Hand-over from Tuesday's visit.

The customer packs indoor flying kits for a large maker of video goggles, which reopens the price every year. They want a tiny ducted quadcopter, 65 mm between diagonal motors, flown through goggles in living rooms and sports halls. Beginners will crash it daily.

**Volume and price:** 20,000 a year. Aim for EUR 45 ex works, without cell and video unit. They expect a few per cent off each year, so handwork counts against us.

**Size and mass:** it must drop into a 95 x 95 x 55 mm box pocket with cell and antenna fitted, and weigh at most 32 g ready to fly.

**Flight:** full thrust at least four times its weight, and 3 minutes of hover per charge.

**It must take:**
- their single 3.8 V, 300 mAh cell: pouch 10.6 x 6.6 mm, end cap 12.5 mm wide, 63.5 mm long plus a 4 mm nose for the keyed two-pin 2.0 plug
- their analogue camera with 5.8 GHz transmitter: 15.5 x 15 x 20.5 mm, 5 V, 550 mA, lens barrel 8.4 mm
- a 2.4 GHz radio link
- repair boards with the trade's 25.5 mm square hole pattern

**Use:**
- The owner sets the camera anywhere from 15 to 40 degrees above level.
- The owner changes the cell, or a broken propeller, at the kitchen table without special tools.
- It falls 1.5 m onto hard floors, sometimes straight out of a car at -10 °C.
- When it lands on its back, the top takes 5 N.

Our usual reach applies: machining, sheet metal, casting, plastics and rubber moulding, printing, springs, circuit board assembly, and catalogue suppliers for electrical parts and small hardware.

## Design

## What four small rotors must do

At the 32 g limit the craft weighs 0.314 N. Four times that, shared by four rotors, is 0.314 N each. I aim for 0.35 N each and a take-off mass of 28 g.

The other loads are:
- 5 N on the top when it lands on its back
- a 1.5 m fall, which is 0.028 x 9.81 x 1.5 = 0.41 J
- the push that seats a propeller, which I take as 70 N at most

## Fitting ducts round the trade's hole pattern

A 65 mm diagonal puts the motors on a 46 mm square. The board pattern then decides how large the ducts can be.

| Choice | Taken | Alternative | Why it loses |
|---|---|---|---|
| Board | turned 45 degrees, posts 18.1 mm from the centre | square to the craft | its holes lie 14.5 mm from the motor axes, inside the 17.9 mm duct radius |
| Propeller | 31 mm | 40 mm | the duct's lip grows to 22.4 mm radius and comes within 1.1 mm of a post's centre; the grommet there needs 2.05 mm |
| Motor | brushless outrunner, direct drive | brushed can | 0.314 N needs about 7.5 W at the shaft; a can of this size, taken at 2 A and 3.8 V, draws only 7.6 W before its losses |
| Bearings | sintered bushes | ball bearings | a 3 mm bearing in a 0.4 mm wall makes a 3.8 mm tube, wider than the stator's 3.7 mm back iron |
| Frame | one moulding | cut carbon plate with separate ducts | five pieces and their screws in place of one, which the price won't carry |

The cell lies lengthwise at the bottom, centred under the board. The canopy and camera sit on top.

## Thrust against torque and current

The propeller disc is 7.55 cm². Ideal power for 0.35 N is 4.9 W. The motor's 1.4 mN m peak at 60,000 rpm gives 8.8 W, so the rotor must be 55% efficient. That is plausible, but leaves no torque in hand.

At 30,000 rpm per volt the motor gives 0.32 mN m per ampere, so peak torque takes 4.4 A. The board's bridges carry 5 A each. Four motors draw nearly 18 A in bursts.

The blades are about 0.5 to 0.7 mm thick, in PA6. Our moulders fill polycarbonate only from 1 mm, and blades that thick would be heavier. Tips clear the duct's wall by 0.9 mm and the strut roots by about 0.8 mm. Diagonal rotors turn the same way, so two propellers of each hand cancel the torque.

## A motor 8.8 mm across

The stator is a bought 7 mm unit with nine slots. Twelve arc magnets run round it with a 0.1 mm gap, so the bell has to run true. The cap's spigot and shaft hole are therefore cut in one chucking.

A ground 1 mm shaft is pressed into the cap, 0.007 to 0.015 mm tight. I estimate that this holds 90 N, against the 70 N push. A clip under the base retains the rotor with 0.15 mm of float.

The base uses the trade's motor face, three M1.4 screws on a 6.6 mm circle.

## One frame, pulled straight

The frame is PP, in an impact copolymer grade for the cold. PA6 would weigh about a quarter more. Each 0.9 mm duct wall has a flared lip and three struts down to a motor pad.

The struts' feet are the craft's lowest points. On a table, the push on a propeller goes through the pad into the table and does not bend the struts.

The mould needs no slides. Its core rises through the window between the cell's straps to form the yoke above.

## Soft board, firm canopy

Each board tip holds a silicone grommet on a frame post. The canopy's feet seat on the post ends, and the screws clamp plastic to plastic. The grommets are squeezed by only 11%, so the board stays isolated from the motors.

One board carries the processor, gyro, radio, 5 V converter and all four motor drives. A second board would add cost, connectors and height.

## Camera tilt

A split ring clamps the lens barrel. Its two arms sit in saddles in the canopy's cheeks, and a screw on each side draws the cheek against the arm. Easing both screws frees the tilt. It is usable from 10 to 45 degrees, between stops at -10 and 61.

## Cell and wiring

A foam pad under the yoke is squeezed by 1.15 mm and presses the cell on its straps with an estimated 6 N. With friction of 0.3 on both faces that holds 3.6 N, or 48 times the cell's weight.

The two 22 AWG power leads make a bow under the board, as slack for the plug's 5 mm pull. Each motor has three twisted 30 AWG wires to a plug under the board. The video harness and the antenna lead have loops for the whole tilt.

A 20 A chip fuse sits in the plus lead at the power plug, as a short could otherwise set the cell alight. If 18 A pulls a full cell from 4.35 to 3 V, its resistance is 1.35 / 18 = 0.075 ohm. A short then draws 4.35 / 0.075 = 58 A, nearly three times the fuse's rating.

## Pieces

| Piece | Material | Process |
|---|---|---|
| Frame | PP | injection moulded, no slides |
| Canopy | PA6 | injection moulded, two slides for the pivot holes |
| Camera holder | PA6 | injection moulded, core pins from both sides |
| Propellers, two hands | PA6 | injection moulded |
| Main board | FR4, six layers | etched, placed, reflowed |
| Motor base | aluminium 6061-T6 | turned, milled, anodised |
| Bell cap | aluminium 6061-T6 | turned, milled, anodised |
| Flux ring | steel 11SMnPb30 | turned from tube |
| Shaft | stainless steel 420 | headed from wire, hardened, ground |

Stators, magnets, bushes, clips, grommets, connectors, fuse, screws, antenna and foam pad are bought.

## Assembly and repair

1. Stick in the foam pad and screw on the motors.
2. Plug the motor leads into the loose board, then seat it on its posts.
3. Fit antenna and camera to the canopy, then screw the canopy down.
4. Screw in the lens, press on the propellers and slide in the cell.

Braces and a duct stand in front of the motor sockets, so changing a motor means lifting the board.

## Check against the brief

| Target | Verdict |
|---|---|
| 95 x 95 x 55 mm | met: 81.8 wide, 83.4 long over the power plug, 48 high over the antenna |
| 32 g | not shown yet: 28 g is the aim. The bought pieces add up to 16.5 g, which leaves 15.5 g for made pieces, chips and wires, still to be weighed |
| Thrust four times weight | to be tested with the burst limit that plugs and fuse allow; 4 x 0.35 / 0.275 = 5.1 without it |
| 3 minutes of hover | to be tested; 0.3 Ah at 4.5 A is 4.0 minutes to empty |
| Customer's cell | met: the yoke takes 11.5 x 7 mm, the pouch is 10.6 x 6.6; cap, length and nose are drawn to size |
| Customer's video unit | to be tested; its barrel fits, but the layout shows it 14.4 mm wide and about 18 mm from lens to antenna socket, not the full 15.5 and 20.5 |
| 2.4 GHz link | to be tested; the aerial's match needs tuning on first boards |
| Repair boards, 25.5 mm pattern | holes met: posts lie within 0.1 mm of it, which the grommets take up; whether a board's outline and plugs clear the ducts is to be tested |
| Camera 15 to 40 degrees | to be tested with the full-size unit; 10 to 45 as laid out |
| Cell changed by hand | met: the plug's 5 mm pull clears the 4 mm nose, and about 3.6 N slides the cell |
| Propeller changed without special tools | to be tested; about 40 N to push on, 70 N at most; pulling one off loads the shaft clip, whose strength must be worked out |
| 5 N on the top | to be tested |
| 1.5 m fall, -10 °C | missed: on nose or tail, a hard floor stops the craft well within 31 mm, and the cell shifts; the rest is to be tested, with repeated falls for the daily crashes |
| EUR 45, less each year | not costed; the sum must include gluing in 48 magnets per craft; served by the one-piece frame without slides, the single board and the bushes |

Weak spots. The first two wait for the heating test, the second for a short-circuit test too. The third must be put right before release, which the model that follows does not yet do. The propeller bore and pivot screws stay open until tested; the lips answer the last:
- Full-throttle bursts exceed the power plug's 15 A continuous rating and the motor plugs' catalogue rating. Hot contacts can burn, so the board limits the strength, length and spacing of bursts to what a heating test of both kinds of plug and of the fuse allows.
- The fuse's 20 A rating holds on a board's copper. In its sleeve it runs hotter, so a long burst of 18 A could blow it and drop the craft. On a short it must blow within about a second, as 4.35 x 58 = 252 W heats the cell's 7 g, taken at 1 J/gK, by 36 K each second. At less than three times its rating that isn't sure, so a short-circuit test has to show it.
- Only friction holds the cell in its flying place, so a 1.5 m fall on nose or tail that stops within 1500 / 48 = 31 mm can shift it and crush the bare pouch. The frame needs a fixed stop ahead of the cell's end cap, with enough play that the ducts still take a fall on the tail, where the plug touches first. The plug stands 1.6 mm proud there, so the play must be 1.6 mm plus what the ducts give. On the nose, the pouch lies 9.2 mm behind the ducts' front, and play and give together must stay below that. One stop serves both falls only if the ducts give less than (9.2 - 1.6) / 2 = 3.8 mm, so their give has to be measured first.
- The tightest propeller bore is stretched by 0.09 on 0.91 mm, about 10%. Grip must be confirmed on the first mouldings, also at the loosest bore of 0.97 mm; if hubs split or slip, the core pin's size must change.
- Only the drag of their self-formed threads locks the pivot screws. If crashes or repeated setting loosen them, they need spring washers.
- The foam's adhesive sits on PP, so moulded lips take the cell's drag.

design.py (build123d, millimetres) builds the pieces and their assembly, and ends with product, the parts list, where each made piece names the folder of its shop programs. Part 1 of 2:

FILE: design.py
"""65 mm single-cell ducted FPV quadcopter. The nose points to -y, the craft's left side is +x."""
import functools
import math

from build123d import *


UP = (Align.CENTER, Align.CENTER, Align.MIN)
DOWN = (Align.CENTER, Align.CENTER, Align.MAX)

# Layout
MOTOR_XY = 23
CORNERS = {"rear left": (1, 1, 0), "rear right": (-1, 1, 90), "front right": (-1, -1, 180), "front left": (1, -1, 270)}
OUTWARD = 45  # a corner's first strut and first motor screw lie on its diagonal
POST_R = 18.1  # the 25.5 mm whoop board pattern, turned 45 degrees

# Frame: hoops, struts and motor pads
HOOP_BORE_R, HOOP_WALL, HOOP_LIP_R, HOOP_MOUTH_R = 16.4, 0.9, 17.9, 17.2
HOOP_BOTTOM, HOOP_THROAT, HOOP_LIP_Z, HOOP_TOP = 12.9, 14.4, 15.5, 16.2
STRUT_W, STRUT_RIB_W, STRUT_RIB_FROM = 1.6, 1.85, 7  # it widens toward the hoop, for draft
STRUT_TOPSIDE = [(HOOP_BORE_R + 0.1, HOOP_BOTTOM + 0.9), (HOOP_BORE_R - 0.3, 11.6), (6.2, 2.5), (5.2, 2.1)]  # radius, height
STRUT_UNDERSIDE = [(5.2, 0), (6.2, 0), (7.2, 1.4), (17.6, 11), (HOOP_LIP_R - 0.05, HOOP_LIP_Z + 0.1), (HOOP_BORE_R + 0.6, HOOP_LIP_Z + 0.1)]
PAD_R, PAD_RIM, PAD_BOTTOM, PAD_TOP, PAD_FLOOR, PAD_HOLE = 5.8, 0.7, 0.3, 2.2, 1, 3
# Frame: bridges and board posts
BRIDGE_T, BRIDGE_HALF, BRIDGE_DRAFT = 0.8, 5.9, 0.12
OUTER_BRIDGE = (24.5, 25.7)  # distance from the centre at the middle and at the ends
INNER_BRIDGE = (21.4, 20.5)
INNER_BRIDGE_SIDE = [(0, 10.2), (3.4, 10.2), (5.1, HOOP_BOTTOM), (6.2, HOOP_BOTTOM), (6.2, HOOP_LIP_Z + 0.1), (4.9, HOOP_LIP_Z + 0.1), (1.6, 13.8), (0, 13.8)]
TIE_W, TIE_T = 1.5, 0.8
SHELF_BOTTOM, SHELF_TOP, SHELF_R, SHELF_HALF = 10.2, 11.4, 2, 2.7
POST_D, FOOT_BOTTOM, POST_PILOT = 2.65, 16.7, 0.7  # the post runs through the grommet and into the canopy's foot
POST_TOP = FOOT_BOTTOM + POST_PILOT
PILOT_D, CLEAR_D = 1.05, 1.5  # holes for 1.4 mm screws
LEAD_IN, SMALL_LEAD_IN = 0.3, 0.1  # chamfers on mouldings and on the motor's metal pieces
SHUT_OFF = 3  # degrees off the pull, where a mould's halves shut on each other
# Frame: battery cradle
CRADLE_BOTTOM, CRADLE_TOP = 0.5, 1.3
CRADLE_OUTLINE = [(0, 7.6), (5.8, 5.3), (7.2, 5.3), (7.2, 0)]
CRADLE_WINDOW, CRADLE_WINDOW_R = [(0, 6.1), (5.9, 3.6), (5.9, 0)], 0.5
YOKE_T, YOKE_LEAN = 0.9, 0.1  # the yoke over the cell is as wide as the window, for a cell of up to 11.5 x 7
YOKE_MOUTH, YOKE_MOUTH_TOP = [(5.9, 3), (6.7, 3), (7.15, 4.1), (7.15, 4.7), (6.55, 4.7), (5.9, 3.6)], 5.5  # a 30 degree flare on each side leads the cell in
CELL_SEAT_TOE, CELL_SEAT_H, CELL_SEAT_RAMP = 4.95, 0.55, 1  # wedges on the straps centre the cell
CELL_PAD, CELL_PAD_SQUEEZE, CELL_PAD_RAMP = (11, 7, 3), 1.15, 35  # foam under the yoke presses the cell on the straps with 6 N
PAD_LIP = (6, 0.7, 1.25)  # a lip before and behind the foam takes the cell's drag off its adhesive
LEG_FOOT, LEG_HEADING, LEG_W = (6.6, 4.3), 61.5, (1.15, 1.6)  # wide at the floor and at the hoop
LEG_TOPSIDE = [(6.8, HOOP_LIP_Z + 0.1), (6.6, HOOP_BOTTOM), (3.6, 5.9), (1.5, 2.4), (0, CRADLE_TOP - 0.1)]  # along the heading, height
LEG_UNDERSIDE = [(0, CRADLE_BOTTOM + 0.1), (1.7, CRADLE_BOTTOM + 0.1), (4.8, 5.2), (8, HOOP_BOTTOM + 0.1), (8, HOOP_LIP_Z + 0.1)]
BRACE = [(13.8, 0), (8.85, 7.7), (8.05, 7.1), (12, 0)]
BRACE_BOTTOM, BRACE_TOP = 4.5, 5.35

# Motor 0702, heights from its mounting face; three M1.4 on a 6.6 circle is the standard whoop motor face
MOTOR_PCD, MOTOR_THREAD, MOTOR_PITCH = 6.6, 1.4, 0.3
EAR_R, EAR_T, EAR_FLANK_R = 1.2, 1.5, 12
PEDESTAL_D, PEDESTAL_TOP = 5, 2
SEAT_D, TUBE_D, TUBE_TOP = 3.4, 2.8, 6.75  # stator seat and bearing tube
NOSE_D, NOSE_H = PAD_HOLE - 0.1, 0.4  # centres the motor in its pad
BUSH_D, BUSH_GRIP, BUSH_BORE, BUSH_L, FLANGE_D, FLANGE_T = 2, 0.02, 1.02, 1.5, 2.5, 0.25  # ISO 2795 bush for a 1 mm shaft; pressing closes its bore, which is sized last, to +0 / -0.01
SHAFT_D, SHAFT_BOTTOM, SHAFT_TOP = 1, -1.45, 13  # the plain ground 1 mm pin that whoop propellers are made for
CAP_BORE = SHAFT_D - 0.015  # reamed, and pressed on
CAP_FIT_BAND = 0.004  # IT5 on bore and pin, as their fit bears the push that seats a propeller
GROOVE_D, GROOVE_W, CLIP_D, CLIP_T, CLIP_MOUTH, END_FLOAT = 0.8, 0.25, 2.1, 0.2, 0.58, 0.15  # E-clip DIN 6799 0.8 and its groove
SLOTS, STATOR_D, STACK_BOTTOM, STACK_H = 9, 7, 4, 2
BACK_IRON_D, TOOTH_W, SHOE_T, SLOT_GAP, GLUE = 3.7, 0.6, 0.3, 0.5, 0.02
COIL_FROM, COIL_TO, COIL_SIDE, COIL_END = 1.95, 3, 0.35, 0.55
POLES, AIR_GAP, MAGNET_T, MAGNET_H, MAGNET_W = 12, 0.1, 0.4, 2.2, 1.5
NOTCH_W, NOTCH_H = MAGNET_W + 0.05, 0.4  # notches in the cap's spigot space the magnets
BELL_D, RING_BORE, RING_BOTTOM, RING_TOP = 8.8, 8, 3.5, 7
SPIGOT_H, SPIGOT_D, CAP_RECESS_D = 1.3, RING_BORE - GLUE, 7.3
CAP_RIM_LOW, CAP_RIM_TOP, CAP_CONE_TOP, CAP_HUB_D, CAP_TOP = 7.35, 7.7, 8.7, 3, 9
SPOKE_W, SPOKE_SPREAD, WINDOW_IN_R, WINDOW_OUT_R, WINDOW_CORNER = 0.6, 20, 1.9, 3.5, 0.5

# Propeller, 31 mm: radius, leading edge (degrees, height), trailing edge (degrees, height), thickness
HUB_D, HUB_H, HUB_ROUND = 4.6, SHAFT_TOP - CAP_TOP, 0.3
HUB_BORE, HUB_BORE_OVER, HUB_MOUTH = SHAFT_D - 0.09, 0.06, (1.5, 2)  # formed on a ground core pin, and fitted after conditioning; the mouth leads the shaft in, and leaves a land that goes on by thumb
BLADE = [(1.9, -52, 3.3, 12, 0.5, 0.7), (3.7, -55, 3.65, 9, 0.5, 0.65), (5.6, -53, 3.9, 7.5, 0.7, 0.6), (7.9, -43, 3.95, 6.5, 0.95, 0.6),
         (10.2, -30, 3.8, 6, 1.25, 0.6), (12.8, -16.5, 3.35, 6.5, 1.55, 0.6), (15.5, -7.5, 2.95, 7.5, 1.8, 0.5)]
BLADE_EDGES, BLADE_CAMBER, BLADE_CREASE = (0.5, 1), 0.03, 0.06  # over these lengths the section thins to its leading and trailing edge
BLADE_ANGLE = {"CW": 16.5, "CCW": 105.5}
HAND = {"rear left": "CCW", "rear right": "CW", "front right": "CCW", "front left": "CW"}

# Main board, its grommets and sockets
BOARD_Z, BOARD_T, BOARD_HOLE = 12.8, 0.8, 3.4
WING_HALF, WING_ROOT, WING_SHOULDER, WING_CORNER = 6, 9.7, 14.8, 1
WING_TIP, WING_MOUTH = (19.9, 1.9), 2  # each tip is open about its grommet, and stays 0.9 from the frame
GROMMET_D, GROMMET_SQUEEZE, GROMMET_GRIP = 4.1, 0.12, 0.1  # drawn free: shelf and foot squeeze it by this share, and it grips the post
MOTOR_SOCKET_AT, MOTOR_PIN_PITCH, MOTOR_PIN_Y, PIN_HOLE = (12, 4.55), 1.25, 0.45, 0.5  # 1.25 mm header on the PicoBlade footprint, three ways
MOTOR_SOCKET, MOTOR_PLUG, SOCKET_FLOOR = (5.5, 3.2, 4.2), (4.3, 2.2, 3.95), 1.75  # 5.7 high when mated
VIDEO_SOCKET_AT, VIDEO_WAYS, VIDEO_PITCH = (-2.8, 10.2), 5, 1
VIDEO_SOCKET, VIDEO_PLUG, VIDEO_NOSE_H, VIDEO_FLOOR = (4.25, 7, 2.9), (5, 6, 2.8), 1.9, 1.25  # 6.25 long when mated
SERVICE_AT, SERVICE_SOCKET, SERVICE_MOUTH = (-1.9, 11.1), (6, 2.9, 4.25), (5, 1.9, 3)  # upright JST SH 1.0 header for the USB lead, open downward when the cell is out
PLUG_GRIP, PLUG_KEY = 0.03, 0.5  # two cut corners key each plug
POWER_PADS, POWER_HOLE = {"plus": (-2.2, 15.1), "minus": (0.6, 6.1)}, 1.6

# Canopy. Hood rows: y, half width at HOOD_WAIST, lean of the side, height of the shoulder, of the ridge, shoulder radius
WALL, HOOD_WAIST, HOOD_BASE = 1, 28, 10
HOOD = [(-18, 11.2, 0.1, 39.6, 41, 2.2), (-14, 11.35, 0.1, 39.1, 40.6, 2.2), (-10, 11.45, 0.11, 38.2, 39.8, 2.2), (-6, 11.3, 0.13, 37, 38.7, 2.2),
        (-2, 10.75, 0.15, 35.7, 37.3, 2.2), (2, 9.8, 0.13, 33.8, 35.4, 2.2), (6, 8.5, 0.1, 31.3, 33, 2.2), (10, 6.7, 0.1, 27.8, 29.7, 2.2),
        (14, 4.2, 0.09, 23.2, 24.7, 1.9), (18, 1.6, 0.09, 17, 17.9, 1.5)]
CHEEK_LOWER_EDGE = [(-17.3, 28), (-4.4, 21.2)]  # y, z
SIDE_ARCH = [(2, 21.2), (2.15, 23.5), (2.7, 25.8), (3.9, 27.5), (5.9, 28.3), (7.8, 27.6), (9.8, 25.9), (12, 23.6), (14.2, 21), (16.3, 18.3)]
CHEEK_NOSE_TOP = (-17.05, 29)
CHEEK_NOTCH = [(-11, 30.5), (-8.3, 30.1), (-6, 29.9), (-3.8, 30.7), (-2.4, 32.8), (-1.2, 36.5)]
BROW_Y, TONGUE_HALF, TONGUE_TIP, TONGUE_R, BROW_R = -1.6, 4.3, -10.4, 3.8, 1.4
ROOF_SLOT = (-7.5, 0.6, 2.9)  # from, to, width
TAIL_WINDOW, TAIL_WINDOW_R = [(2.3, 10), (0.9, 14.3)], 0.6
# Front strap and horns: across, height at STRAP_FRONT_Y, rise toward the rear
STRAP_TOPSIDE = [(0, 19.8, 0), (2.1, 20.2, 0), (4.1, 22, 0.03), (5.3, 24.7, 0.08), (6, 27.2, 0.14), (7.1, 29.3, 0.2), (8.7, 30, 0.2), (10.2, 29.4, 0.2), (11, 27.9, 0.2)]
STRAP_UNDERSIDE = [(0, 18.6, 0), (2.6, 19.1, 0), (5, 21.3, 0.03), (6.35, 24.4, 0.08), (7.05, 26.8, 0.14), (7.8, 28.4, 0.2), (8.7, 28.8, 0.2), (9.5, 28.5, 0.2), (10, 27.9, 0.2)]
STRAP_FRONT_Y, STRAP_REAR_Y = -20.5, -10
STRAP_FACE = [(-20.4, 18), (-16.5, 31.6)]
STRAP_REAR_EDGE = [(0, -15), (5.6, -14.8), (7, -13.8), (8, -12.3), (8.3, -11), (12, -11)]
# Side legs and feet
SIDE_LEG_TOPSIDE = [(10.6, 24), (11.45, 21.9), (12.7, 20.2), (14.4, 19.1), (16.6, 18.5)]  # x, z
SIDE_LEG_UNDERSIDE = [(10.4, 24), (10.6, 21.4), (12, 19.3), (14, 18), (16.6, 17.3)]
SIDE_LEG_SKEW = -0.17
SIDE_LEG_FRONT = [(10, -4.3), (12, -4.2), (13.2, -2.8), (15, -2), (17.4, -2.2)]  # x, y
SIDE_LEG_REAR_Y = 1.9
FOOT_D, FOOT_TOP, FRONT_FOOT_D, FRONT_SEAT, HEAD_ROOM_D = 5.3, 18.6, 3.9, 19.9, 4
PIVOT_Y, PIVOT_Z, PIVOT_IN, PIVOT_OUT = -9.25, 27.8, 9.8, 11.3
SADDLE_X, SADDLE_W, SADDLE_BELOW, SADDLE_FLARE, SADDLE_PLAY = 9.1, 5.6, 1.6, 30, 0.05  # in each cheek, open downward, for an arm of the holder
ANTENNA_AT, ANTENNA_LEAN = (0, 5.9, 32.7), 42
ANTENNA_ROOT_D, ANTENNA_D, ANTENNA_TIP_D = 3.3, 4.9, 2.9
ANTENNA_STEPS = (-4.6, 7.6, 10.2, 19.6)  # along it from the roof: root, shoulder, neck, tip
ANTENNA_WAIST, ANTENNA_GRIP, ANTENNA_COLLAR_D = (-2.4, -1.2), 0.2, 6.4  # the canopy's collar grips its waist under a 45 degree seat
ANTENNA_BEAD_D, ANTENNA_BEAD_H = 4.4, 0.4  # snaps in behind the collar

# Camera holder and video unit: z along the lens from the pivot, y up
CAMERA_TILT, TILT_IN_USE, TILT_STOPS = 28, (10, 45), (-10, 61)  # degrees above level
BARREL_D, MOUNT_W, HOLDER_D, HOLDER_FRONT = 8.4, 9, 10.6, 3
ARM_D, ARM_ROOT, ARM_END, ARM_HOLE_DEPTH = 2.8, (MOUNT_W / 2 + 0.15, 5.8), PIVOT_IN - SADDLE_PLAY, 4.2
SLIT, HEAD_LUG_T, THREAD_LUG_T, LUG_W, CLAMP_Y = 0.9, 1.7, 2.4, 2.8, 6.9
CLAMP_PILOT_D, CLAMP_CLEAR_D = 0.95, 1.3  # holes for the 1.2 mm clamp screw
LENS_D, LENS_BACK, LENS_FRONT, LENS_THREAD, LENS_PITCH, BARREL_FRONT = 9.6, 6, 9, 7, 0.35, 4.8
GLASS_D, GLASS_RISE, GLASS_RIM = 7, 0.7, 0.6  # the rim lies under the bezel
LENS_STEPS, LENS_STEP = (2.9, 2.2, 1.5, 0.8), 0.3  # radii of the rings behind the glass
CAMERA_BOARD, SENSOR_FRONT, TRANSMITTER_FRONT, COAX_SOCKET = (14.4, 15, 0.8), -1.8, -6.5, (-4.5, 3.5)

# Battery
CELL_W, CELL_H, CELL_FRONT, CELL_CAP_FRONT, CELL_CAP_BACK, CELL_CAP_W, CELL_CAP_H = 10.6, 6.6, -31.7, 24.5, 31.8, 12.5, 6
CELL_HEEL, CAP_SCREW = (1.2, 0.5), (1.4, 1, 1.7, 0.5)  # the pouch slopes into its cap; two screws sunk in the cap
# 2.0 whoop connector: the plug's shroud is round below and square above, and goes over the cell's nose one way up only
SHROUD_W, SHROUD_H, SHROUD_R, SHROUD_BACK, POWER_PIN_D, POWER_PIN_PITCH = 5.8, 4.4, (1.6, 0.6), 39, 1, 2
SHROUD_WALL, CELL_NOSE_L, CELL_NOSE_PLAY, POWER_PIN_L = 0.5, 4, 0.05, 3.2
CELL_CAP_WALL, CELL_TAB_X = 0.7, 2.5  # inside the cap
POWER_PLUG, POWER_PLUG_Z, POWER_PIN_Z = (7.2, 3.5, 6.8), 2.3, 4.9
POWER_FUSE, POWER_FUSE_AT = (1.9, 3.8, 1.6), (-1.2, 8.1)  # a 1206 chip in its sleeve, between the plug and the plus lead; x and z of its middle

# Screws: diameter, length, head diameter, head height
MOTOR_SCREW, STACK_SCREW, STACK_FLANGE = (MOTOR_THREAD, 3, 2.3, 0.5), (1.4, 6, 2.8, 0.9), (3.8, 0.3)
PIVOT_SCREW, CLAMP_SCREW = (1.4, 5, 2.6, 1), (1.2, HEAD_LUG_T + SLIT + THREAD_LUG_T, 2.4, 0.9)


def polar(r, angle):
    return r * math.cos(math.radians(angle)), r * math.sin(math.radians(angle))


def shut_off(height):
    """How far a shut-off leans over this height."""
    return height * math.tan(math.radians(SHUT_OFF))


def both_sides(half):
    """An outline from its +x half."""
    return [*half, *((-x, y) for x, y in reversed(half) if x)]


def all_round(quarter):
    """An outline from its quarter, given from the +y axis to the +x axis."""
    return both_sides([*quarter, *((x, -y) for x, y in reversed(quarter) if y)])


def outline(points):
    return Face(Wire.make_polygon(points))


def across(points, width, plane=Plane.XZ):
    """A side profile, extruded to both sides of its plane."""
    return extrude(plane * outline(points), width / 2, both=True, mode=Mode.PRIVATE)


def upright(face, bottom, top):
    """A plan, extruded between two heights."""
    return extrude(Pos(0, 0, bottom) * face, top - bottom, dir=(0, 0, 1), mode=Mode.PRIVATE)


def turned(points):
    """A profile (radius, height), revolved about z."""
    return revolve(Plane.XZ * outline(points), Axis.Z, mode=Mode.PRIVATE)


def band(first, second):
    """The face between two curves that run the same way."""
    return Face(Wire([Edge.make_spline(first), Edge.make_line(first[-1], second[-1]), Edge.make_spline(second[::-1]), Edge.make_line(second[0], first[0])]))


def left_and_right(shape):
    return [shape, shape.mirror(Plane.YZ)]


def four_ways(shape):
    return [s for half in left_and_right(shape) for s in (half, half.mirror(Plane.XZ))]


def corner(name, z=0):
    sx, sy, turn = CORNERS[name]
    return Location((sx * MOTOR_XY, sy * MOTOR_XY, z), (0, 0, turn + OUTWARD))


# Frame

LEG_PLANE = Plane((*LEG_FOOT, 0), x_dir=(*polar(1, LEG_HEADING), 0), z_dir=(*polar(1, LEG_HEADING - 90), 0))
CELL_PAD_SEAT = CRADLE_TOP + CELL_H + CELL_PAD[2] - CELL_PAD_SQUEEZE


def duct():
    """One hoop with its three struts and motor pad."""
    wall_r = HOOP_BORE_R + HOOP_WALL
    taper = across(both_sides([(STRUT_W / 2, -1), (STRUT_W / 2, STRUT_RIB_FROM), (STRUT_RIB_W / 2, HOOP_TOP)]), 4 * HOOP_LIP_R, Plane.YZ)
    strut = across(STRUT_TOPSIDE + STRUT_UNDERSIDE, 2 * STRUT_W) & taper
    with BuildPart() as part:
        with BuildSketch(Plane.XZ):
            with BuildLine():
                Polyline((HOOP_BORE_R, HOOP_THROAT), (HOOP_BORE_R, HOOP_BOTTOM), (wall_r, HOOP_BOTTOM), (wall_r, HOOP_LIP_Z - 0.3),
                         (HOOP_LIP_R, HOOP_LIP_Z), (HOOP_LIP_R, HOOP_TOP), (HOOP_MOUTH_R, HOOP_TOP))
                TangentArc((HOOP_BORE_R, HOOP_THROAT), (HOOP_MOUTH_R, HOOP_TOP), tangent=(0, 1))
            make_face()
        revolve(axis=Axis.Z)
        with BuildSketch(Plane.XY.offset(PAD_BOTTOM)):
            RegularPolygon(PAD_R, 6)
        extrude(amount=PAD_TOP - PAD_BOTTOM)
        with PolarLocations(0, 3):
            add(strut)
        with BuildSketch(Plane.XY.offset(PAD_TOP - PAD_FLOOR)):
            RegularPolygon(PAD_R - PAD_RIM / math.cos(math.radians(30)), 6)
        extrude(amount=-PAD_TOP, mode=Mode.SUBTRACT)
        Cylinder(PAD_HOLE / 2, PAD_TOP, align=UP, mode=Mode.SUBTRACT)
        with PolarLocations(MOTOR_PCD / 2, 3):
            Cylinder(CLEAR_D / 2, PAD_TOP, align=UP, mode=Mode.SUBTRACT)
    return part.part


def bridge_plan(middle, ends, draft=0.0):
    with BuildSketch(mode=Mode.PRIVATE) as plan:
        with BuildLine():
            near, far = (ThreePointArc((ends + t, -BRIDGE_HALF), (middle + t, 0), (ends + t, BRIDGE_HALF)) for t in (-BRIDGE_T / 2 - draft, BRIDGE_T / 2))
            Line(near @ 0, far @ 0)
            Line(near @ 1, far @ 1)
        make_face()
    return plan.sketch


def bridge():
    """What joins two hoops on the +x side: two arcs, their tie, and the shelf with a board post."""
    with BuildPart() as part:
        loft([Pos(0, 0, SHELF_BOTTOM) * bridge_plan(*INNER_BRIDGE, BRIDGE_DRAFT), Pos(0, 0, HOOP_TOP) * bridge_plan(*INNER_BRIDGE)])
        add(across(both_sides(INNER_BRIDGE_SIDE), 4 * MOTOR_XY, Plane.YZ), mode=Mode.INTERSECT)
        add(upright(bridge_plan(*OUTER_BRIDGE), HOOP_BOTTOM, HOOP_TOP - 0.1))
        with Locations(((INNER_BRIDGE[0] + OUTER_BRIDGE[0]) / 2, 0, HOOP_BOTTOM)):
            Box(OUTER_BRIDGE[0] - INNER_BRIDGE[0], TIE_W, TIE_T, align=UP)
        with BuildSketch(Plane.XY.offset(SHELF_BOTTOM)):
            with Locations((POST_R, 0)):
                Circle(SHELF_R)
            Polygon((POST_R - 0.5, -SHELF_R + 0.1), (INNER_BRIDGE[0] - 0.2, -SHELF_HALF), (INNER_BRIDGE[0] - 0.2, SHELF_HALF), (POST_R - 0.5, SHELF_R - 0.1), align=None)
        extrude(amount=SHELF_TOP - SHELF_BOTTOM)
        with Locations((POST_R, 0, SHELF_TOP)):
            Cone(POST_D / 2, POST_D / 2 - 0.07, POST_TOP - SHELF_TOP, align=UP)
        chamfer(part.edges().group_by(Axis.Z)[-1], LEAD_IN)
        with Locations((POST_R, 0, SHELF_BOTTOM)):
            Cone(PILOT_D / 2 - 0.05, PILOT_D / 2 + 0.02, POST_TOP - SHELF_BOTTOM, align=UP, mode=Mode.SUBTRACT)
    return part.part


def yoke_block(wall, top):
    side, half = CRADLE_WINDOW[1][0] + wall, CRADLE_WINDOW[1][1]
    section = across(both_sides([(side, CRADLE_TOP), (side - YOKE_LEAN, top)]), 10)
    return section & across(both_sides([(half, CRADLE_TOP), (half - shut_off(top - CRADLE_TOP), top)]), 20, Plane.YZ)


def yoke():
    """Two walls with a flared mouth, and a roof that holds the foam pad between two lips."""
    width, lip, depth = PAD_LIP
    end, low = CELL_PAD[1] / 2 + lip, CELL_PAD_SEAT - depth
    with BuildPart() as part:
        add(yoke_block(YOKE_T, CELL_PAD_SEAT + YOKE_T))
        add(across(both_sides([(end - lip, CELL_PAD_SEAT), (end - lip, low), (end - LEAD_IN, low), (end, low + LEAD_IN), (end, CELL_PAD_SEAT + YOKE_T)]), width, Plane.YZ))
        add(left_and_right(extrude(Pos(0, 0, CRADLE_TOP) * outline(YOKE_MOUTH), YOKE_MOUTH_TOP - CRADLE_TOP, taper=0.6, mode=Mode.PRIVATE)))
        add(yoke_block(0, CELL_PAD_SEAT), mode=Mode.SUBTRACT)
    return part.part


def cell_seats():
    """A wedge along each side of the cell, with a ramp at each end."""
    side, end, top = CRADLE_WINDOW[1][0], CRADLE_OUTLINE[1][1] - 0.1, CRADLE_TOP + CELL_SEAT_H
    wedge = across([(CELL_SEAT_TOE, CRADLE_TOP), (side + 0.4, CRADLE_TOP), (side + 0.4, top), (side, top)], 2 * end)
    return left_and_right(wedge & across(both_sides([(end, CRADLE_TOP), (end - CELL_SEAT_RAMP, top)]), 20, Plane.YZ))


def cradle_window():
    window = outline(all_round(CRADLE_WINDOW)[::-1])
    return window.fillet_2d(CRADLE_WINDOW_R, window.vertices().filter_by(lambda v: abs(v.X) < 1))


def cradle():
    """Two chevron straps under the cell and a yoke over it, four legs up to the hoops, and a brace on each side."""
    with BuildPart() as part:
        with BuildSketch(Plane.XY.offset(CRADLE_BOTTOM)):
            add(outline(all_round(CRADLE_OUTLINE)[::-1]))
        extrude(amount=CRADLE_TOP - CRADLE_BOTTOM)
        add(cell_seats())
        add(upright(cradle_window(), 0, BRACE_TOP), mode=Mode.SUBTRACT)
        add(yoke())
        taper = across(both_sides([(LEG_W[0] / 2, 0), (LEG_W[1] / 2, HOOP_TOP)]), 30, Plane(LEG_PLANE.origin, x_dir=LEG_PLANE.z_dir, z_dir=-LEG_PLANE.x_dir))
        add(four_ways(across(LEG_TOPSIDE + LEG_UNDERSIDE, 2 * LEG_W[1], LEG_PLANE) & taper))
        add(four_ways(upright(outline(BRACE), BRACE_BOTTOM, BRACE_TOP)))
    return part.part


@functools.cache
def make_frame():
    with BuildPart() as frame:
        with Locations(*map(corner, CORNERS)):
            add(duct())
        with PolarLocations(0, 4):
            add(bridge())
        add(cradle())
    return frame.part


# Canopy

def hood(wall=0.0):
    """The hood as a solid; with a wall, the room inside it."""
    sections = []
    for k, (y, half, lean, shoulder, ridge, r) in enumerate(HOOD):
        before, after = HOOD[max(k - 1, 0)], HOOD[min(k + 1, len(HOOD) - 1)]
        inward, down = (wall * math.hypot(1, (after[i] - before[i]) / (after[0] - before[0])) for i in (1, 4))
        foot, edge = ((half - inward + lean * (HOOD_WAIST - z), z) for z in (HOOD_BASE - wall, shoulder - down))
        with BuildSketch(Plane.XZ.offset(-y), mode=Mode.PRIVATE) as section:
            with BuildLine():
                Polyline(edge, foot, (-foot[0], foot[1]), (-edge[0], edge[1]))
                ThreePointArc((-edge[0], edge[1]), (0, ridge - down), edge)
            make_face()
            fillet(section.vertices().group_by(Axis.Y)[-1], r - 0.7 * wall)
        sections.append(section.sketch.face().outer_wire())
    return Solid.make_loft(sections)


def pivot_saddle():
    """A pad on the left cheek with a half-round seat. Its ramp and flared mouth lead the holder's arm up until the screw holes line up."""
    r, low, out = ARM_D / 2 + SADDLE_PLAY, PIVOT_Z - SADDLE_BELOW, PIVOT_IN + 2
    pad = across([(SADDLE_X, PIVOT_Z + 6), (SADDLE_X, low), (PIVOT_IN, low), (PIVOT_IN + 0.9, low - 1.5), (out, low - 1.5), (out, PIVOT_Z + 6)], SADDLE_W, Plane.XZ.offset(-PIVOT_Y))
    side = Vector(polar(r, SADDLE_FLARE))
    mouth = side + Vector(polar(4, SADDLE_FLARE - 90))
    with BuildSketch(Plane.YZ.offset(PIVOT_IN), mode=Mode.PRIVATE) as seat:
        with Locations((PIVOT_Y, PIVOT_Z)):
            Circle(r)
            Polygon(*both_sides([(mouth.X, mouth.Y), (side.X, side.Y)]), align=None)
    return pad - extrude(seat.sketch, -2, mode=Mode.PRIVATE)


@functools.cache
def hood_room():
    """The room under the hood, less the bosses that hang into it: antenna collar, rear screw boss and pivot saddles."""
    collar = Pos(ANTENNA_AT) * Cylinder(ANTENNA_COLLAR_D / 2, 20, mode=Mode.PRIVATE) & antenna_place() * Pos(0, 0, ANTENNA_WAIST[0]) * Box(20, 20, 10, align=UP, mode=Mode.PRIVATE)
    boss = Pos(0, POST_R, 0) * Cylinder(HEAD_ROOM_D / 2 + 0.8, HOOD_WAIST, align=UP, mode=Mode.PRIVATE)
    return hood(WALL).cut(collar, boss, *left_and_right(pivot_saddle()))


def side_cut(curve, corners):
    """What lies inside a curve and the straight edges that close it, right across the craft."""
    edges = [Edge.make_spline([Vector(p) for p in curve]), *Wire.make_polygon([curve[-1], *corners, curve[0]], close=False).edges()]
    return extrude(Plane.YZ * Face(Wire(edges)), 40, both=True, mode=Mode.PRIVATE)


def under_hood():
    """All that lies below the cheeks, the side arches and the tail, whose boss stands on the rear foot."""
    nose, tail = CHEEK_LOWER_EDGE[0], SIDE_ARCH[-1]
    over_foot = Pos(0, POST_R, FOOT_TOP) * Cylinder(FOOT_D / 2, HOOD_WAIST, align=UP, mode=Mode.PRIVATE)
    return side_cut(SIDE_ARCH, [(40, tail[1]), (40, 0), (-40, 0), (-40, nose[1]), *CHEEK_LOWER_EDGE]) - over_foot


def hood_openings():
    """The open front on both sides of the roof's tongue, the slot in the tongue, and the window in the tail."""
    with BuildSketch(mode=Mode.PRIVATE) as front:
        add(outline(both_sides([(20, -30), (20, BROW_Y), (TONGUE_HALF, BROW_Y), (TONGUE_HALF, TONGUE_TIP)])))
        fillet(front.vertices().filter_by_position(Axis.Y, TONGUE_TIP - 0.1, TONGUE_TIP + 0.1), TONGUE_R)
        fillet(front.vertices().group_by(Axis.Y)[-1].filter_by_position(Axis.X, -10, 10), BROW_R)
    with BuildSketch(mode=Mode.PRIVATE) as windows:
        with Locations((0, (ROOF_SLOT[0] + ROOF_SLOT[1]) / 2)):
            SlotOverall(ROOF_SLOT[1] - ROOF_SLOT[0], ROOF_SLOT[2], rotation=90)
        tail = outline(both_sides(TAIL_WINDOW))
        add(tail.fillet_2d(TAIL_WINDOW_R, tail.vertices()))
    nose = CHEEK_LOWER_EDGE[0]
    above = side_cut(CHEEK_NOTCH, [(CHEEK_NOTCH[-1][0], 50), (-30, 50), (-30, nose[1] - 1), (nose[0] - 0.1, nose[1] - 1), CHEEK_NOSE_TOP])
    return [above & upright(front.sketch, HOOD_BASE, 50), *upright(windows.sketch, FOOT_TOP, 50).solids()]


def strap_curve(rows, y):
    half = [(x, z + rise * (y - STRAP_FRONT_Y)) for x, z, rise in rows]
    return [Vector(x, y, z) for x, z in [*((-x, z) for x, z in half[:0:-1]), *half]]


def strap():
    """The U under the lens, which arches over into a horn on each cheek."""
    ribbon = Solid.make_loft([band(strap_curve(STRAP_TOPSIDE, y), strap_curve(STRAP_UNDERSIDE, y)).outer_wire() for y in (STRAP_FRONT_Y, STRAP_REAR_Y)], ruled=True)
    ahead = across([*STRAP_FACE, (-30, STRAP_FACE[1][1]), (-30, STRAP_FACE[0][1])], 40, Plane.YZ)
    behind = upright(outline(both_sides([*STRAP_REAR_EDGE, (STRAP_REAR_EDGE[-1][0], 0)])), HOOD_BASE, 50)
    return ribbon.cut(ahead, behind)


def side_leg_sweep(face):
    """A profile (x, z), drawn along the side of the hood."""
    way = Vector(SIDE_LEG_SKEW, 1, 0)
    return Solid.extrude(Pos(way * -7) * (Plane.XZ * face), way * 12)


def side_leg():
    front = [Vector(p) for p in SIDE_LEG_FRONT]
    plan = Face(Wire([Edge.make_spline(front), *Wire.make_polygon([front[-1], (front[-1].X, SIDE_LEG_REAR_Y), (front[0].X - 1, SIDE_LEG_REAR_Y), front[0]], close=False).edges()]))
    return side_leg_sweep(band(*([Vector(p) for p in side] for side in (SIDE_LEG_TOPSIDE, SIDE_LEG_UNDERSIDE)))) & upright(plan, HOOD_BASE, HOOD_WAIST)


def canopy_feet():
    """Where each foot stands, its diameter, and the height of its screw's seat."""
    return [((POST_R, 0), FOOT_D, FOOT_TOP), ((0, POST_R), FOOT_D, FOOT_TOP), ((-POST_R, 0), FOOT_D, FOOT_TOP), ((0, -POST_R), FRONT_FOOT_D, FRONT_SEAT)]


def antenna_place():
    return Location(ANTENNA_AT, (-ANTENNA_LEAN, 0, 0))


def antenna_bore():
    r, (low, high) = (ANTENNA_ROOT_D - ANTENNA_GRIP) / 2, ANTENNA_WAIST
    seat = high - ANTENNA_GRIP / 2
    return antenna_place() * turned([(0, low - 0.5), (r, low - 0.5), (r, seat), (r + 2, seat + 2), (0, seat + 2)])


def pivot_bore():
    """The screw's hole, and the spot face for its head."""
    r, room = CLEAR_D / 2, PIVOT_SCREW[2] / 2 + 0.2
    return Location((0, PIVOT_Y, PIVOT_Z), (0, 90, 0)) * turned([(0, PIVOT_IN - 0.5), (r, PIVOT_IN - 0.5), (r, PIVOT_OUT), (room, PIVOT_OUT), (room, 40), (0, 40)])


@functools.cache
def make_canopy():
    with BuildPart() as canopy:
        add(hood())
        add(hood_room(), mode=Mode.SUBTRACT)
        add(under_hood(), mode=Mode.SUBTRACT)
        add(hood_openings(), mode=Mode.SUBTRACT)
        add(strap())
        add(left_and_right(side_leg()))
        for at, d, seat in canopy_feet():
            with Locations((*at, FOOT_BOTTOM)):
                Cylinder(d / 2, seat - FOOT_BOTTOM, align=UP)
                Cylinder(CLEAR_D / 2, seat - FOOT_BOTTOM, align=UP, mode=Mode.SUBTRACT)
                Cylinder(POST_D / 2, POST_PILOT, align=UP, mode=Mode.SUBTRACT)
            with Locations((*at, seat)):
                Cylinder(HEAD_ROOM_D / 2, 6, align=UP, mode=Mode.SUBTRACT)
        add([antenna_bore(), *left_and_right(pivot_bore())], mode=Mode.SUBTRACT)
    return canopy.part


# Camera holder and video unit

CLAMP_Z = HOLDER_FRONT - LUG_W / 2 + 0.2
HEAD_LUG_X, THREAD_LUG_X = SLIT / 2 + HEAD_LUG_T, SLIT / 2 + THREAD_LUG_T


def holder_pins():
    """The cored holes: a pilot in each arm, and the clamp screw's way through the lugs."""
    arm = Location((ARM_END, 0, 0), (0, 90, 0)) * Cylinder(PILOT_D / 2, ARM_HOLE_DEPTH, align=DOWN, mode=Mode.PRIVATE)
    clear, pilot = (Location((0, CLAMP_Y, CLAMP_Z), (0, way, 0)) * Cylinder(d / 2, x, align=UP, mode=Mode.PRIVATE)
                    for way, d, x in ((90, CLAMP_CLEAR_D, HEAD_LUG_X), (-90, CLAMP_PILOT_D, THREAD_LUG_X)))
    return [arm, clear, arm.mirror(Plane.YZ), pilot]


def make_camera_holder():
    with BuildPart() as holder:
        with BuildSketch():
            Circle(HOLDER_D / 2)
            RectangleRounded(2 * ARM_ROOT[1], ARM_D + 0.4, 0.4)
        extrude(amount=HOLDER_FRONT)
        with BuildSketch(Plane.YZ.offset(ARM_ROOT[0])):
            Circle(ARM_D / 2)
        mirror(extrude(amount=ARM_END - ARM_ROOT[0]), Plane.YZ)
        chamfer(holder.edges().filter_by(lambda e: abs(e.center().X) > ARM_END - 0.01), 0.2)
        with BuildSketch(Plane.YZ.offset(-THREAD_LUG_X)):
            with Locations((CLAMP_Y, CLAMP_Z)):
                Circle(LUG_W / 2)
                Rectangle(CLAMP_Y - BARREL_D / 2, LUG_W, align=(Align.MAX, Align.CENTER))
        extrude(amount=THREAD_LUG_X + HEAD_LUG_X)
        Cylinder(BARREL_D / 2, 20, mode=Mode.SUBTRACT)
        Box(SLIT, 20, 20, align=(Align.CENTER, Align.MIN, Align.CENTER), mode=Mode.SUBTRACT)
        add(turned([(0, 0), (BARREL_D / 2 + 0.3, 0), (BARREL_D / 2, 0.3), (0, 0.3)]), mode=Mode.SUBTRACT)
        add(holder_pins(), mode=Mode.SUBTRACT)
    return holder.part


def make_camera_body():
    """Sensor board with its threaded lens mount."""
    w, h, t = CAMERA_BOARD
    with BuildPart() as body:
        with BuildSketch():
            RectangleRounded(MOUNT_W, MOUNT_W, 0.6)
        extrude(amount=SENSOR_FRONT)
        with Locations((0, 0, SENSOR_FRONT)):
            Box(w, h, t, align=DOWN)
            Cylinder(BARREL_D / 2, BARREL_FRONT - SENSOR_FRONT, align=UP)
            Cylinder(LENS_THREAD / 2, BARREL_FRONT - SENSOR_FRONT, align=UP, mode=Mode.SUBTRACT)
            Box(4, 3.4, 0.6, align=UP)  # image sensor
        with Locations(*((x, 1.5 - h / 2, SENSOR_FRONT) for x in (-1.8, -0.5, 0.8, 2.1))):
            Hole(0.25)
        with Locations((0, 0, SENSOR_FRONT - t)):
            Box(6, 6, 0.9, align=DOWN)  # video processor
    return body.part


def make_transmitter():
    """5.8 GHz transmitter board, on two headers behind the sensor board."""
    w, h, t = CAMERA_BOARD
    with BuildPart() as board:
        with Locations((0, 0, TRANSMITTER_FRONT)):
            Box(w, h, t, align=DOWN)
            with GridLocations(w - 2, 1, 2, 1):
                Box(1.6, h - 3, SENSOR_FRONT - t - TRANSMITTER_FRONT, align=UP)
            Box(6, 6, 0.9, align=UP)  # radio chip
        with Locations((0, 0, TRANSMITTER_FRONT - t)):
            with Locations((4, 4.8), (-3, -4.8)):
                Box(4, 4, 0.9, align=DOWN)  # amplifier and controller
            with Locations(COAX_SOCKET):
                Cylinder(1, 1.2, align=DOWN)  # U.FL socket with the antenna's plug
    return board.part


def make_lens():
    """The barrel; the rings that hold its elements step down behind the glass."""
    rim, neck, glass, seat = LENS_D / 2, LENS_THREAD / 2, GLASS_D / 2, LENS_FRONT - 0.6
    rings = [(r, seat - (k + down) * LENS_STEP) for k, r in enumerate(LENS_STEPS) for down in (0, 1)]
    with BuildPart() as lens:
        add(turned([(1.5, 0.5), (neck, 0.5), (neck, LENS_BACK - 0.4), (rim - 0.4, LENS_BACK), (rim, LENS_BACK), (rim, LENS_FRONT - 0.15), (rim - 0.15, LENS_FRONT),
                    (glass + 0.3, LENS_FRONT), (glass, LENS_FRONT - 0.3), (glass + GLASS_RIM, LENS_FRONT - 0.3), (glass + GLASS_RIM, seat), *rings, (1.5, LENS_BACK)]))
    return lens.part


def make_lens_glass():
    with BuildPart() as glass:
        with BuildSketch(Plane.XZ):
            with BuildLine():
                Polyline((0, LENS_FRONT - 0.3 + GLASS_RISE), (0, LENS_FRONT - 0.6), (GLASS_D / 2 + GLASS_RIM, LENS_FRONT - 0.6), (GLASS_D / 2 + GLASS_RIM, LENS_FRONT - 0.3), (GLASS_D / 2, LENS_FRONT - 0.3))
                TangentArc((0, LENS_FRONT - 0.3 + GLASS_RISE), (GLASS_D / 2, LENS_FRONT - 0.3), tangent=(1, 0))
            make_face()
        revolve(axis=Axis.Z)
    return glass.part


def make_antenna():
    (root, shoulder, neck, tip), (low, high) = ANTENNA_STEPS, ANTENNA_WAIST
    waist, bead, sleeve = ANTENNA_ROOT_D / 2, ANTENNA_BEAD_D / 2, ANTENNA_D / 2
    with BuildPart() as antenna:
        add(turned([(0, root), (waist - 0.4, root), (bead, low - ANTENNA_BEAD_H), (bead, low), (waist, low), (waist, high), (sleeve, high + sleeve - waist),
                    (sleeve, shoulder), (ANTENNA_TIP_D / 2, neck), (ANTENNA_TIP_D / 2, tip), (0, tip)]))
        fillet(antenna.edges().filter_by(GeomType.CIRCLE).filter_by_position(Axis.Z, shoulder - 0.1, neck + 0.1), 2)
        fillet(antenna.edges().group_by(Axis.Z)[-1], 0.4)
    return antenna.part


# Motor

SPIGOT_END, BUSH_FACES = RING_TOP - SPIGOT_H, (-NOSE_H - FLANGE_T, TUBE_TOP + FLANGE_T)
CLIP_TOP = BUSH_FACES[0] - END_FLOAT


def base_plan():
    """Three round ears, joined by hollow flanks."""
    r, reach = MOTOR_PCD / 2, EAR_R + EAR_FLANK_R
    centre = r / 2 + math.sqrt(reach**2 - 0.75 * r**2)
    ear, flank = Vector(r, 0), Vector(polar(centre, 60))
    touch = ear + (flank - ear) * (EAR_R / reach)
    with BuildSketch(mode=Mode.PRIVATE) as plan:
        with BuildLine():
            for k in range(3):
                a, b, c, d, e = (Vector(p).rotate(Axis.Z, 120 * k) for p in ((touch.X, -touch.Y), (r + EAR_R, 0), touch, polar(centre - EAR_FLANK_R, 60), Vector(touch.X, -touch.Y).rotate(Axis.Z, 120)))
                ThreePointArc(a, b, c)
                ThreePointArc(c, d, e)
        make_face()
    return plan.sketch


def make_motor_base():
    with BuildPart() as base:
        extrude(base_plan(), EAR_T)
        with Locations((0, 0, EAR_T)):
            Cylinder(PEDESTAL_D / 2, PEDESTAL_TOP - EAR_T, align=UP)
        Cylinder(SEAT_D / 2, STACK_BOTTOM, align=UP)
        Cylinder(TUBE_D / 2, TUBE_TOP, align=UP)
        Cylinder(NOSE_D / 2, NOSE_H, align=DOWN)
        Hole(BUSH_D / 2)
        ends = base.edges().group_by(Axis.Z)
        chamfer(ends[0] + ends[-1], SMALL_LEAD_IN)
        with PolarLocations(MOTOR_PCD / 2, 3):
            Cylinder(MOTOR_THREAD / 2, EAR_T, align=UP, mode=Mode.SUBTRACT)
    return base.part


def make_bush():
    with BuildPart() as bush:
        Cylinder(FLANGE_D / 2, FLANGE_T, align=UP)
        Cylinder((BUSH_D + BUSH_GRIP) / 2, BUSH_L, align=UP)
        Cylinder(BUSH_BORE / 2, BUSH_L, align=UP, mode=Mode.SUBTRACT)
        chamfer(bush.edges().group_by(Axis.Z)[-1], 0.1)
    return bush.part


def make_stator_stack():
    with BuildPart() as stack:
        with BuildSketch(Plane.XY.offset(STACK_BOTTOM)):
            Circle(STATOR_D / 2)
            Circle(STATOR_D / 2 - SHOE_T, mode=Mode.SUBTRACT)
            with PolarLocations(STATOR_D / 2, SLOTS, start_angle=180 / SLOTS):
                Rectangle(1, SLOT_GAP, mode=Mode.SUBTRACT)
            with PolarLocations(0, SLOTS):
                Rectangle(STATOR_D / 2 - SHOE_T / 2, TOOTH_W, align=(Align.MIN, Align.CENTER))
            Circle(BACK_IRON_D / 2)
            Circle((TUBE_D + GLUE) / 2, mode=Mode.SUBTRACT)
        extrude(amount=STACK_H)
    return stack.part

def make_winding():
    """Nine coils, one on each tooth, and the ring of links under the stack."""
    with BuildPart() as coil:
        with BuildSketch(Plane.YZ.offset(COIL_FROM)):
            with Locations((0, STACK_BOTTOM + STACK_H / 2)):
                RectangleRounded(TOOTH_W + 2 * COIL_SIDE, STACK_H + 2 * COIL_END, 0.5)
                Rectangle(TOOTH_W, STACK_H, mode=Mode.SUBTRACT)
        extrude(amount=COIL_TO - COIL_FROM)
    with BuildPart() as winding:
        with PolarLocations(0, SLOTS):
            add(coil.part)
        add(turned([(COIL_FROM - 0.15, STACK_BOTTOM - 0.4), (COIL_FROM + 0.2, STACK_BOTTOM - 0.4), (COIL_FROM + 0.2, STACK_BOTTOM - 0.1), (COIL_FROM - 0.15, STACK_BOTTOM - 0.1)]))
    return winding.part


def make_magnet():
    """An arc with parallel sides; every other one is magnetised the other way."""
    with BuildPart() as magnet:
        with BuildSketch(Plane.XY.offset(SPIGOT_END + NOTCH_H)):
            Circle(STATOR_D / 2 + AIR_GAP + MAGNET_T - GLUE / 2)
            Circle(STATOR_D / 2 + AIR_GAP, mode=Mode.SUBTRACT)
            Rectangle(BELL_D, MAGNET_W, align=(Align.MIN, Align.CENTER), mode=Mode.INTERSECT)
        extrude(amount=-MAGNET_H)
    return magnet.part


def make_flux_ring():
    with BuildPart() as ring:
        with Locations((0, 0, RING_BOTTOM)):
            Cylinder(BELL_D / 2, RING_TOP - RING_BOTTOM, align=UP)
            Cylinder(RING_BORE / 2, RING_TOP - RING_BOTTOM, align=UP, mode=Mode.SUBTRACT)
        chamfer(ring.edges().group_by(Axis.Z)[-1].sort_by(SortBy.RADIUS)[0], SMALL_LEAD_IN)
    return ring.part


def between_spokes(inner, outer):
    """Three narrow and three wide fields between three pairs of spokes, rounded for the cutter."""
    with BuildSketch(mode=Mode.PRIVATE) as plan:
        Circle(outer)
        Circle(inner, mode=Mode.SUBTRACT)
        for spread in (-SPOKE_SPREAD, SPOKE_SPREAD):
            with PolarLocations(0, 3, start_angle=spread):
                Rectangle(BELL_D, SPOKE_W, align=(Align.MIN, Align.CENTER), mode=Mode.SUBTRACT)
    return [Face(face.outer_wire().offset_2d(-WINDOW_CORNER).offset_2d(WINDOW_CORNER)) for face in plan.faces().sort_by(SortBy.AREA)]


def make_bell_cap():
    spigot, recess, bore = SPIGOT_D / 2, CAP_RECESS_D / 2, CAP_BORE / 2
    with BuildPart() as cap:
        add(turned([(bore, RING_TOP + SMALL_LEAD_IN), (bore + SMALL_LEAD_IN, RING_TOP), (recess, RING_TOP), (recess, SPIGOT_END), (spigot, SPIGOT_END), (spigot, RING_TOP), (BELL_D / 2, RING_TOP), (BELL_D / 2, CAP_RIM_TOP),
                    (CAP_HUB_D / 2, CAP_CONE_TOP), (CAP_HUB_D / 2, CAP_TOP), (bore + SMALL_LEAD_IN, CAP_TOP), (bore, CAP_TOP - SMALL_LEAD_IN)]))
        add([upright(window, RING_TOP, CAP_TOP) for window in between_spokes(WINDOW_IN_R, WINDOW_OUT_R)], mode=Mode.SUBTRACT)
        add([upright(field, CAP_RIM_LOW, CAP_TOP) for field in between_spokes(WINDOW_IN_R, BELL_D / 2 + WINDOW_CORNER)[3:]], mode=Mode.SUBTRACT)
        with Locations((0, 0, SPIGOT_END)):
            with PolarLocations(spigot, POLES):
                Box(2, NOTCH_W, NOTCH_H, align=UP, mode=Mode.SUBTRACT)
    return cap.part


def shaft_profile(d=SHAFT_D):
    r, c = d / 2, SMALL_LEAD_IN
    return [(0, SHAFT_BOTTOM), (r - c, SHAFT_BOTTOM), (r, SHAFT_BOTTOM + c), (r, SHAFT_TOP - c), (r - c, SHAFT_TOP), (0, SHAFT_TOP)]


def make_shaft():
    with BuildPart() as shaft:
        with BuildSketch(Plane.XZ):
            Polygon(*shaft_profile(), align=None)
            with Locations((GROOVE_D / 2, CLIP_TOP - CLIP_T)):
                Rectangle(SHAFT_D, GROOVE_W, align=Align.MIN, mode=Mode.SUBTRACT)
        revolve(axis=Axis.Z)
    return shaft.part


def make_shaft_clip():
    with BuildPart() as clip:
        with BuildSketch(Plane.XY.offset(CLIP_TOP)):
            Circle(CLIP_D / 2)
            Circle(GROOVE_D / 2, mode=Mode.SUBTRACT)
            Polygon((0, -CLIP_MOUTH / 2), (GROOVE_D / 2, -CLIP_MOUTH / 2), (CLIP_D / 2, -CLIP_MOUTH), (CLIP_D / 2, CLIP_MOUTH), (GROOVE_D / 2, CLIP_MOUTH / 2), (0, CLIP_MOUTH / 2), align=None, mode=Mode.SUBTRACT)
            with PolarLocations(GROOVE_D / 2, 2, start_angle=120, angular_range=240):
                Circle(0.25, mode=Mode.SUBTRACT)
        extrude(amount=-CLIP_T)
    return clip.part


# Propellers

def camber_line(row, short=(0, 0)):
    """Five points from the leading to the trailing edge, which stop short of each by these lengths."""
    r, lead, lead_z, trail, trail_z, _ = row
    a, b = Vector(*polar(r, lead), lead_z), Vector(*polar(r, trail), trail_z)
    chord = (b - a).length
    shares = [(short[0] + k / 4 * (chord - sum(short))) / chord for k in range(5)]
    return [a + (b - a) * t + Vector(0, 0, 4 * t * (1 - t) * BLADE_CAMBER * chord) for t in shares]


def blade():
    """Lofted through sections with a round nose, a smooth underside, a crease along the upper side, and a tapered tail."""
    sections = []
    for row in BLADE:
        (nose, *_, tail), line = camber_line(row), camber_line(row, BLADE_EDGES)
        chord = tail - nose
        half = Vector(0, 0, row[-1] / 2 * chord.length / math.hypot(chord.X, chord.Y))
        upper, under = [p + half for p in line], [p - half for p in line]
        crest, ahead, behind = upper[2] + Vector(0, 0, BLADE_CREASE), (nose - line[0]) * 4 / 3, (tail - line[-1]) * 2
        sections.append(Wire([Edge.make_spline([*upper[:2], crest]), Edge.make_spline([crest, *upper[3:]]), Edge.make_bezier(upper[-1], line[-1] + behind, under[-1]),
                              Edge.make_spline(under[::-1]), Edge.make_bezier(under[0], under[0] + ahead, upper[0] + ahead, upper[0])]))
    return Solid.make_loft(sections)


@functools.cache
def make_propeller_cw():
    with BuildPart() as propeller:
        Cylinder(HUB_D / 2, HUB_H, align=UP)
        fillet(propeller.edges().group_by(Axis.Z)[-1], HUB_ROUND)
        with PolarLocations(0, 3):
            add(blade())
        Cylinder(HUB_BORE / 2, HUB_H, align=UP, mode=Mode.SUBTRACT)
        Cone(HUB_MOUTH[0] / 2, HUB_BORE / 2, HUB_MOUTH[1], align=UP, mode=Mode.SUBTRACT)
    return propeller.part


def make_propeller_ccw():
    with BuildPart() as propeller:
        add(make_propeller_cw().mirror(Plane.XZ))
    return propeller.part


# Main board and what sits on it

def board_plan():
    """A cross: each wing narrows to a fork about its grommet."""
    wing = [(WING_ROOT, WING_HALF), (WING_SHOULDER, WING_HALF), WING_TIP]
    with BuildSketch(mode=Mode.PRIVATE) as plan:
        add(outline(all_round([*((y, x) for x, y in wing[::-1]), *wing])[::-1]))
        fillet(plan.vertices().filter_by(lambda v: math.hypot(v.X, v.Y) < POST_R), WING_CORNER)
        with PolarLocations(POST_R, 4):
            Circle(BOARD_HOLE / 2, mode=Mode.SUBTRACT)
            Rectangle(BOARD_HOLE, WING_MOUTH, align=(Align.MIN, Align.CENTER), mode=Mode.SUBTRACT)
    return plan.sketch


def motor_socket_place(name):
    """Under the board, mouth down, with the pins toward the wing's edge."""
    sx, sy, _ = CORNERS[name]
    return Location((sx * MOTOR_SOCKET_AT[0], sy * MOTOR_SOCKET_AT[1], BOARD_Z), (0, 0, 0 if sy > 0 else 180))


def motor_pins(name):
    return [(motor_socket_place(name) * Pos(k * MOTOR_PIN_PITCH, MOTOR_PIN_Y)).position for k in (-1, 0, 1)]


def make_main_board():
    with BuildPart() as board:
        extrude(board_plan(), BOARD_T)
        with Locations(*((pin.X, pin.Y) for name in CORNERS for pin in motor_pins(name))):
            Hole(PIN_HOLE / 2)
        with Locations(*POWER_PADS.values()):
            Hole(POWER_HOLE / 2)
    return board.part


def make_grommet():
    r, waist, low, high = GROMMET_D / 2, BOARD_HOLE / 2, BOARD_Z - SHELF_TOP, BOARD_Z + BOARD_T - SHELF_TOP
    bore, foot, top = (POST_D - GROMMET_GRIP) / 2, -GROMMET_SQUEEZE * low, high + (1 + GROMMET_SQUEEZE) * (FOOT_BOTTOM - SHELF_TOP - high)
    with BuildPart() as grommet:
        add(turned([(bore, foot), (r - 0.3, foot), (r, foot + 0.3), (r, low), (waist, low), (waist, high), (r, high), (r, top - 0.15), (r - 0.15, top), (bore, top)]))
    return grommet.part


def keyed(w, d, grip=0.0):
    """A plug's section, with two corners cut on one side."""
    x, y = (w + grip) / 2, (d + grip) / 2
    return outline(both_sides([(x, -y), (x, y - PLUG_KEY), (x - PLUG_KEY, y)]))


def make_motor_socket():
    w, d, h = MOTOR_SOCKET
    with BuildPart() as socket:
        Box(w, d, h, align=DOWN)
        add(upright(keyed(*MOTOR_PLUG[:2]), -h, -SOCKET_FLOOR), mode=Mode.SUBTRACT)
        with Locations((0, d / 2, -h / 2)):
            Box(0.8, 0.4, 1.4, mode=Mode.SUBTRACT)
        with Locations(*((k * MOTOR_PIN_PITCH, MOTOR_PIN_Y) for k in (-1, 0, 1))):
            Cylinder(PIN_HOLE / 2 - 0.05, BOARD_T + 0.9, align=UP)
    return socket.part


def make_motor_plug():
    end = -SOCKET_FLOOR - MOTOR_PLUG[2]
    with BuildPart() as plug:
        add(upright(keyed(*MOTOR_PLUG[:2], PLUG_GRIP), end, -SOCKET_FLOOR))
        with Locations((0, 0, end)):
            Box(MOTOR_SOCKET[0], MOTOR_PLUG[1] + 0.4, 0.8, align=UP)
    return plug.part


def make_service_socket():
    w, d, h = SERVICE_SOCKET
    with BuildPart() as socket:
        Box(w, d, h, align=DOWN)
        add(upright(keyed(*SERVICE_MOUTH[:2]), -h, SERVICE_MOUTH[2] - h), mode=Mode.SUBTRACT)
        with Locations((0, d / 2, -h / 2)):
            with GridLocations(VIDEO_PITCH, 1, 4, 1):
                Box(0.3, 0.4, h, mode=Mode.SUBTRACT)
    return socket.part


VIDEO_WAY_Y = [(k - (VIDEO_WAYS - 1) / 2) * VIDEO_PITCH for k in range(VIDEO_WAYS)]
VIDEO_SEAT = Plane.YZ.offset(VIDEO_SOCKET[0] / 2 - VIDEO_FLOOR) * Pos(0, VIDEO_SOCKET[2] / 2)


def make_video_socket():
    d, w, h = VIDEO_SOCKET
    with BuildPart() as socket:
        Box(d, w, h, align=UP)
        add(VIDEO_SEAT * upright(keyed(VIDEO_PLUG[1], VIDEO_NOSE_H), -d, 0), mode=Mode.SUBTRACT)
        with Locations(*((d / 2, y, h / 2) for y in VIDEO_WAY_Y)):
            Box(0.6, 0.3, h, mode=Mode.SUBTRACT)
    return socket.part


def make_video_plug():
    length, w, h = VIDEO_PLUG
    with BuildPart() as plug:
        add(VIDEO_SEAT * upright(keyed(w, VIDEO_NOSE_H, PLUG_GRIP), -length, 0))
        with Locations(VIDEO_SEAT * Pos(0, 0, -length)):
            Box(w + PLUG_GRIP, h, length + VIDEO_FLOOR - VIDEO_SOCKET[0], align=UP)
    return plug.part


# Battery

CELL_MID = CRADLE_TOP + CELL_H / 2
CELL_CAP_MID = CRADLE_TOP - 0.1 + CELL_CAP_H / 2


def make_cell_pad():
    """Its rear edge is skived to a ramp, from the yoke's lip down."""
    w, length, t = CELL_PAD
    below = t - PAD_LIP[2]
    with BuildPart() as pad:
        add(across([(-length / 2, 0), (-length / 2, -t), (length / 2 - below / math.tan(math.radians(CELL_PAD_RAMP)), -t), (length / 2, below - t), (length / 2, 0)], w, Plane.YZ))
    return pad.part


def make_cell():
    with BuildPart() as cell:
        with Locations((0, (CELL_FRONT + CELL_CAP_FRONT) / 2, CELL_MID)):
            Box(CELL_W, CELL_CAP_FRONT - CELL_FRONT, CELL_H)
        chamfer(cell.edges().group_by(Axis.Y)[-1].sort_by(Axis.Z)[-1], CELL_H - CELL_CAP_H + 0.2)
        fillet(cell.edges().filter_by(Axis.Y) + cell.edges().group_by(Axis.Y)[0], 0.6)
        add(across([(CELL_CAP_FRONT - CELL_HEEL[0], CRADLE_TOP), (CELL_CAP_FRONT, CRADLE_TOP), (CELL_CAP_FRONT, CRADLE_TOP + CELL_HEEL[1])], CELL_CAP_W, Plane.YZ), mode=Mode.SUBTRACT)
    return cell.part


def make_cell_cap():
    with BuildPart() as cap:
        with Locations((0, (CELL_CAP_FRONT + CELL_CAP_BACK) / 2, CELL_CAP_MID)):
            Box(CELL_CAP_W, CELL_CAP_BACK - CELL_CAP_FRONT, CELL_CAP_H)
        chamfer(cap.edges().filter_by(Axis.Y), 0.2)
        with Locations((0, (CELL_CAP_FRONT + CELL_CAP_BACK) / 2 - CELL_CAP_WALL, CELL_CAP_MID)):
            Box(CELL_CAP_W - 2 * CELL_CAP_WALL, CELL_CAP_BACK - CELL_CAP_FRONT, CELL_CAP_H - 2 * CELL_CAP_WALL, mode=Mode.SUBTRACT)
        with Locations((0, CELL_CAP_BACK, POWER_PIN_Z)):
            Box(2 * POWER_PIN_PITCH, 2 * CELL_CAP_WALL, 2 * POWER_PIN_D, mode=Mode.SUBTRACT)
        for side in (1, -1):
            with Locations(Location((side * (CELL_CAP_W + SHROUD_W) / 4, CELL_CAP_BACK - CAP_SCREW[3], CELL_CAP_MID), (-90, 0, 0))):
                Cylinder(CAP_SCREW[2] / 2 + 0.1, CAP_SCREW[3], align=UP, mode=Mode.SUBTRACT)
                add(cross_head_screw(*CAP_SCREW))
    return cap.part


NOSE_END = Plane.XZ.offset(-CELL_CAP_BACK - CELL_NOSE_L) * Pos(0, POWER_PIN_Z)  # z points into the cell


def shroud_section(inset):
    w, h = SHROUD_W - 2 * inset, SHROUD_H - 2 * inset
    with BuildSketch(mode=Mode.PRIVATE) as section:
        Rectangle(w, h)
        for corners, r in zip(section.vertices().group_by(Axis.Y), SHROUD_R):
            if r > inset + 0.1:
                fillet(section.vertices().filter_by(lambda v: abs(v.Y - corners[0].Y) < 0.01), r - inset)
    return section.sketch
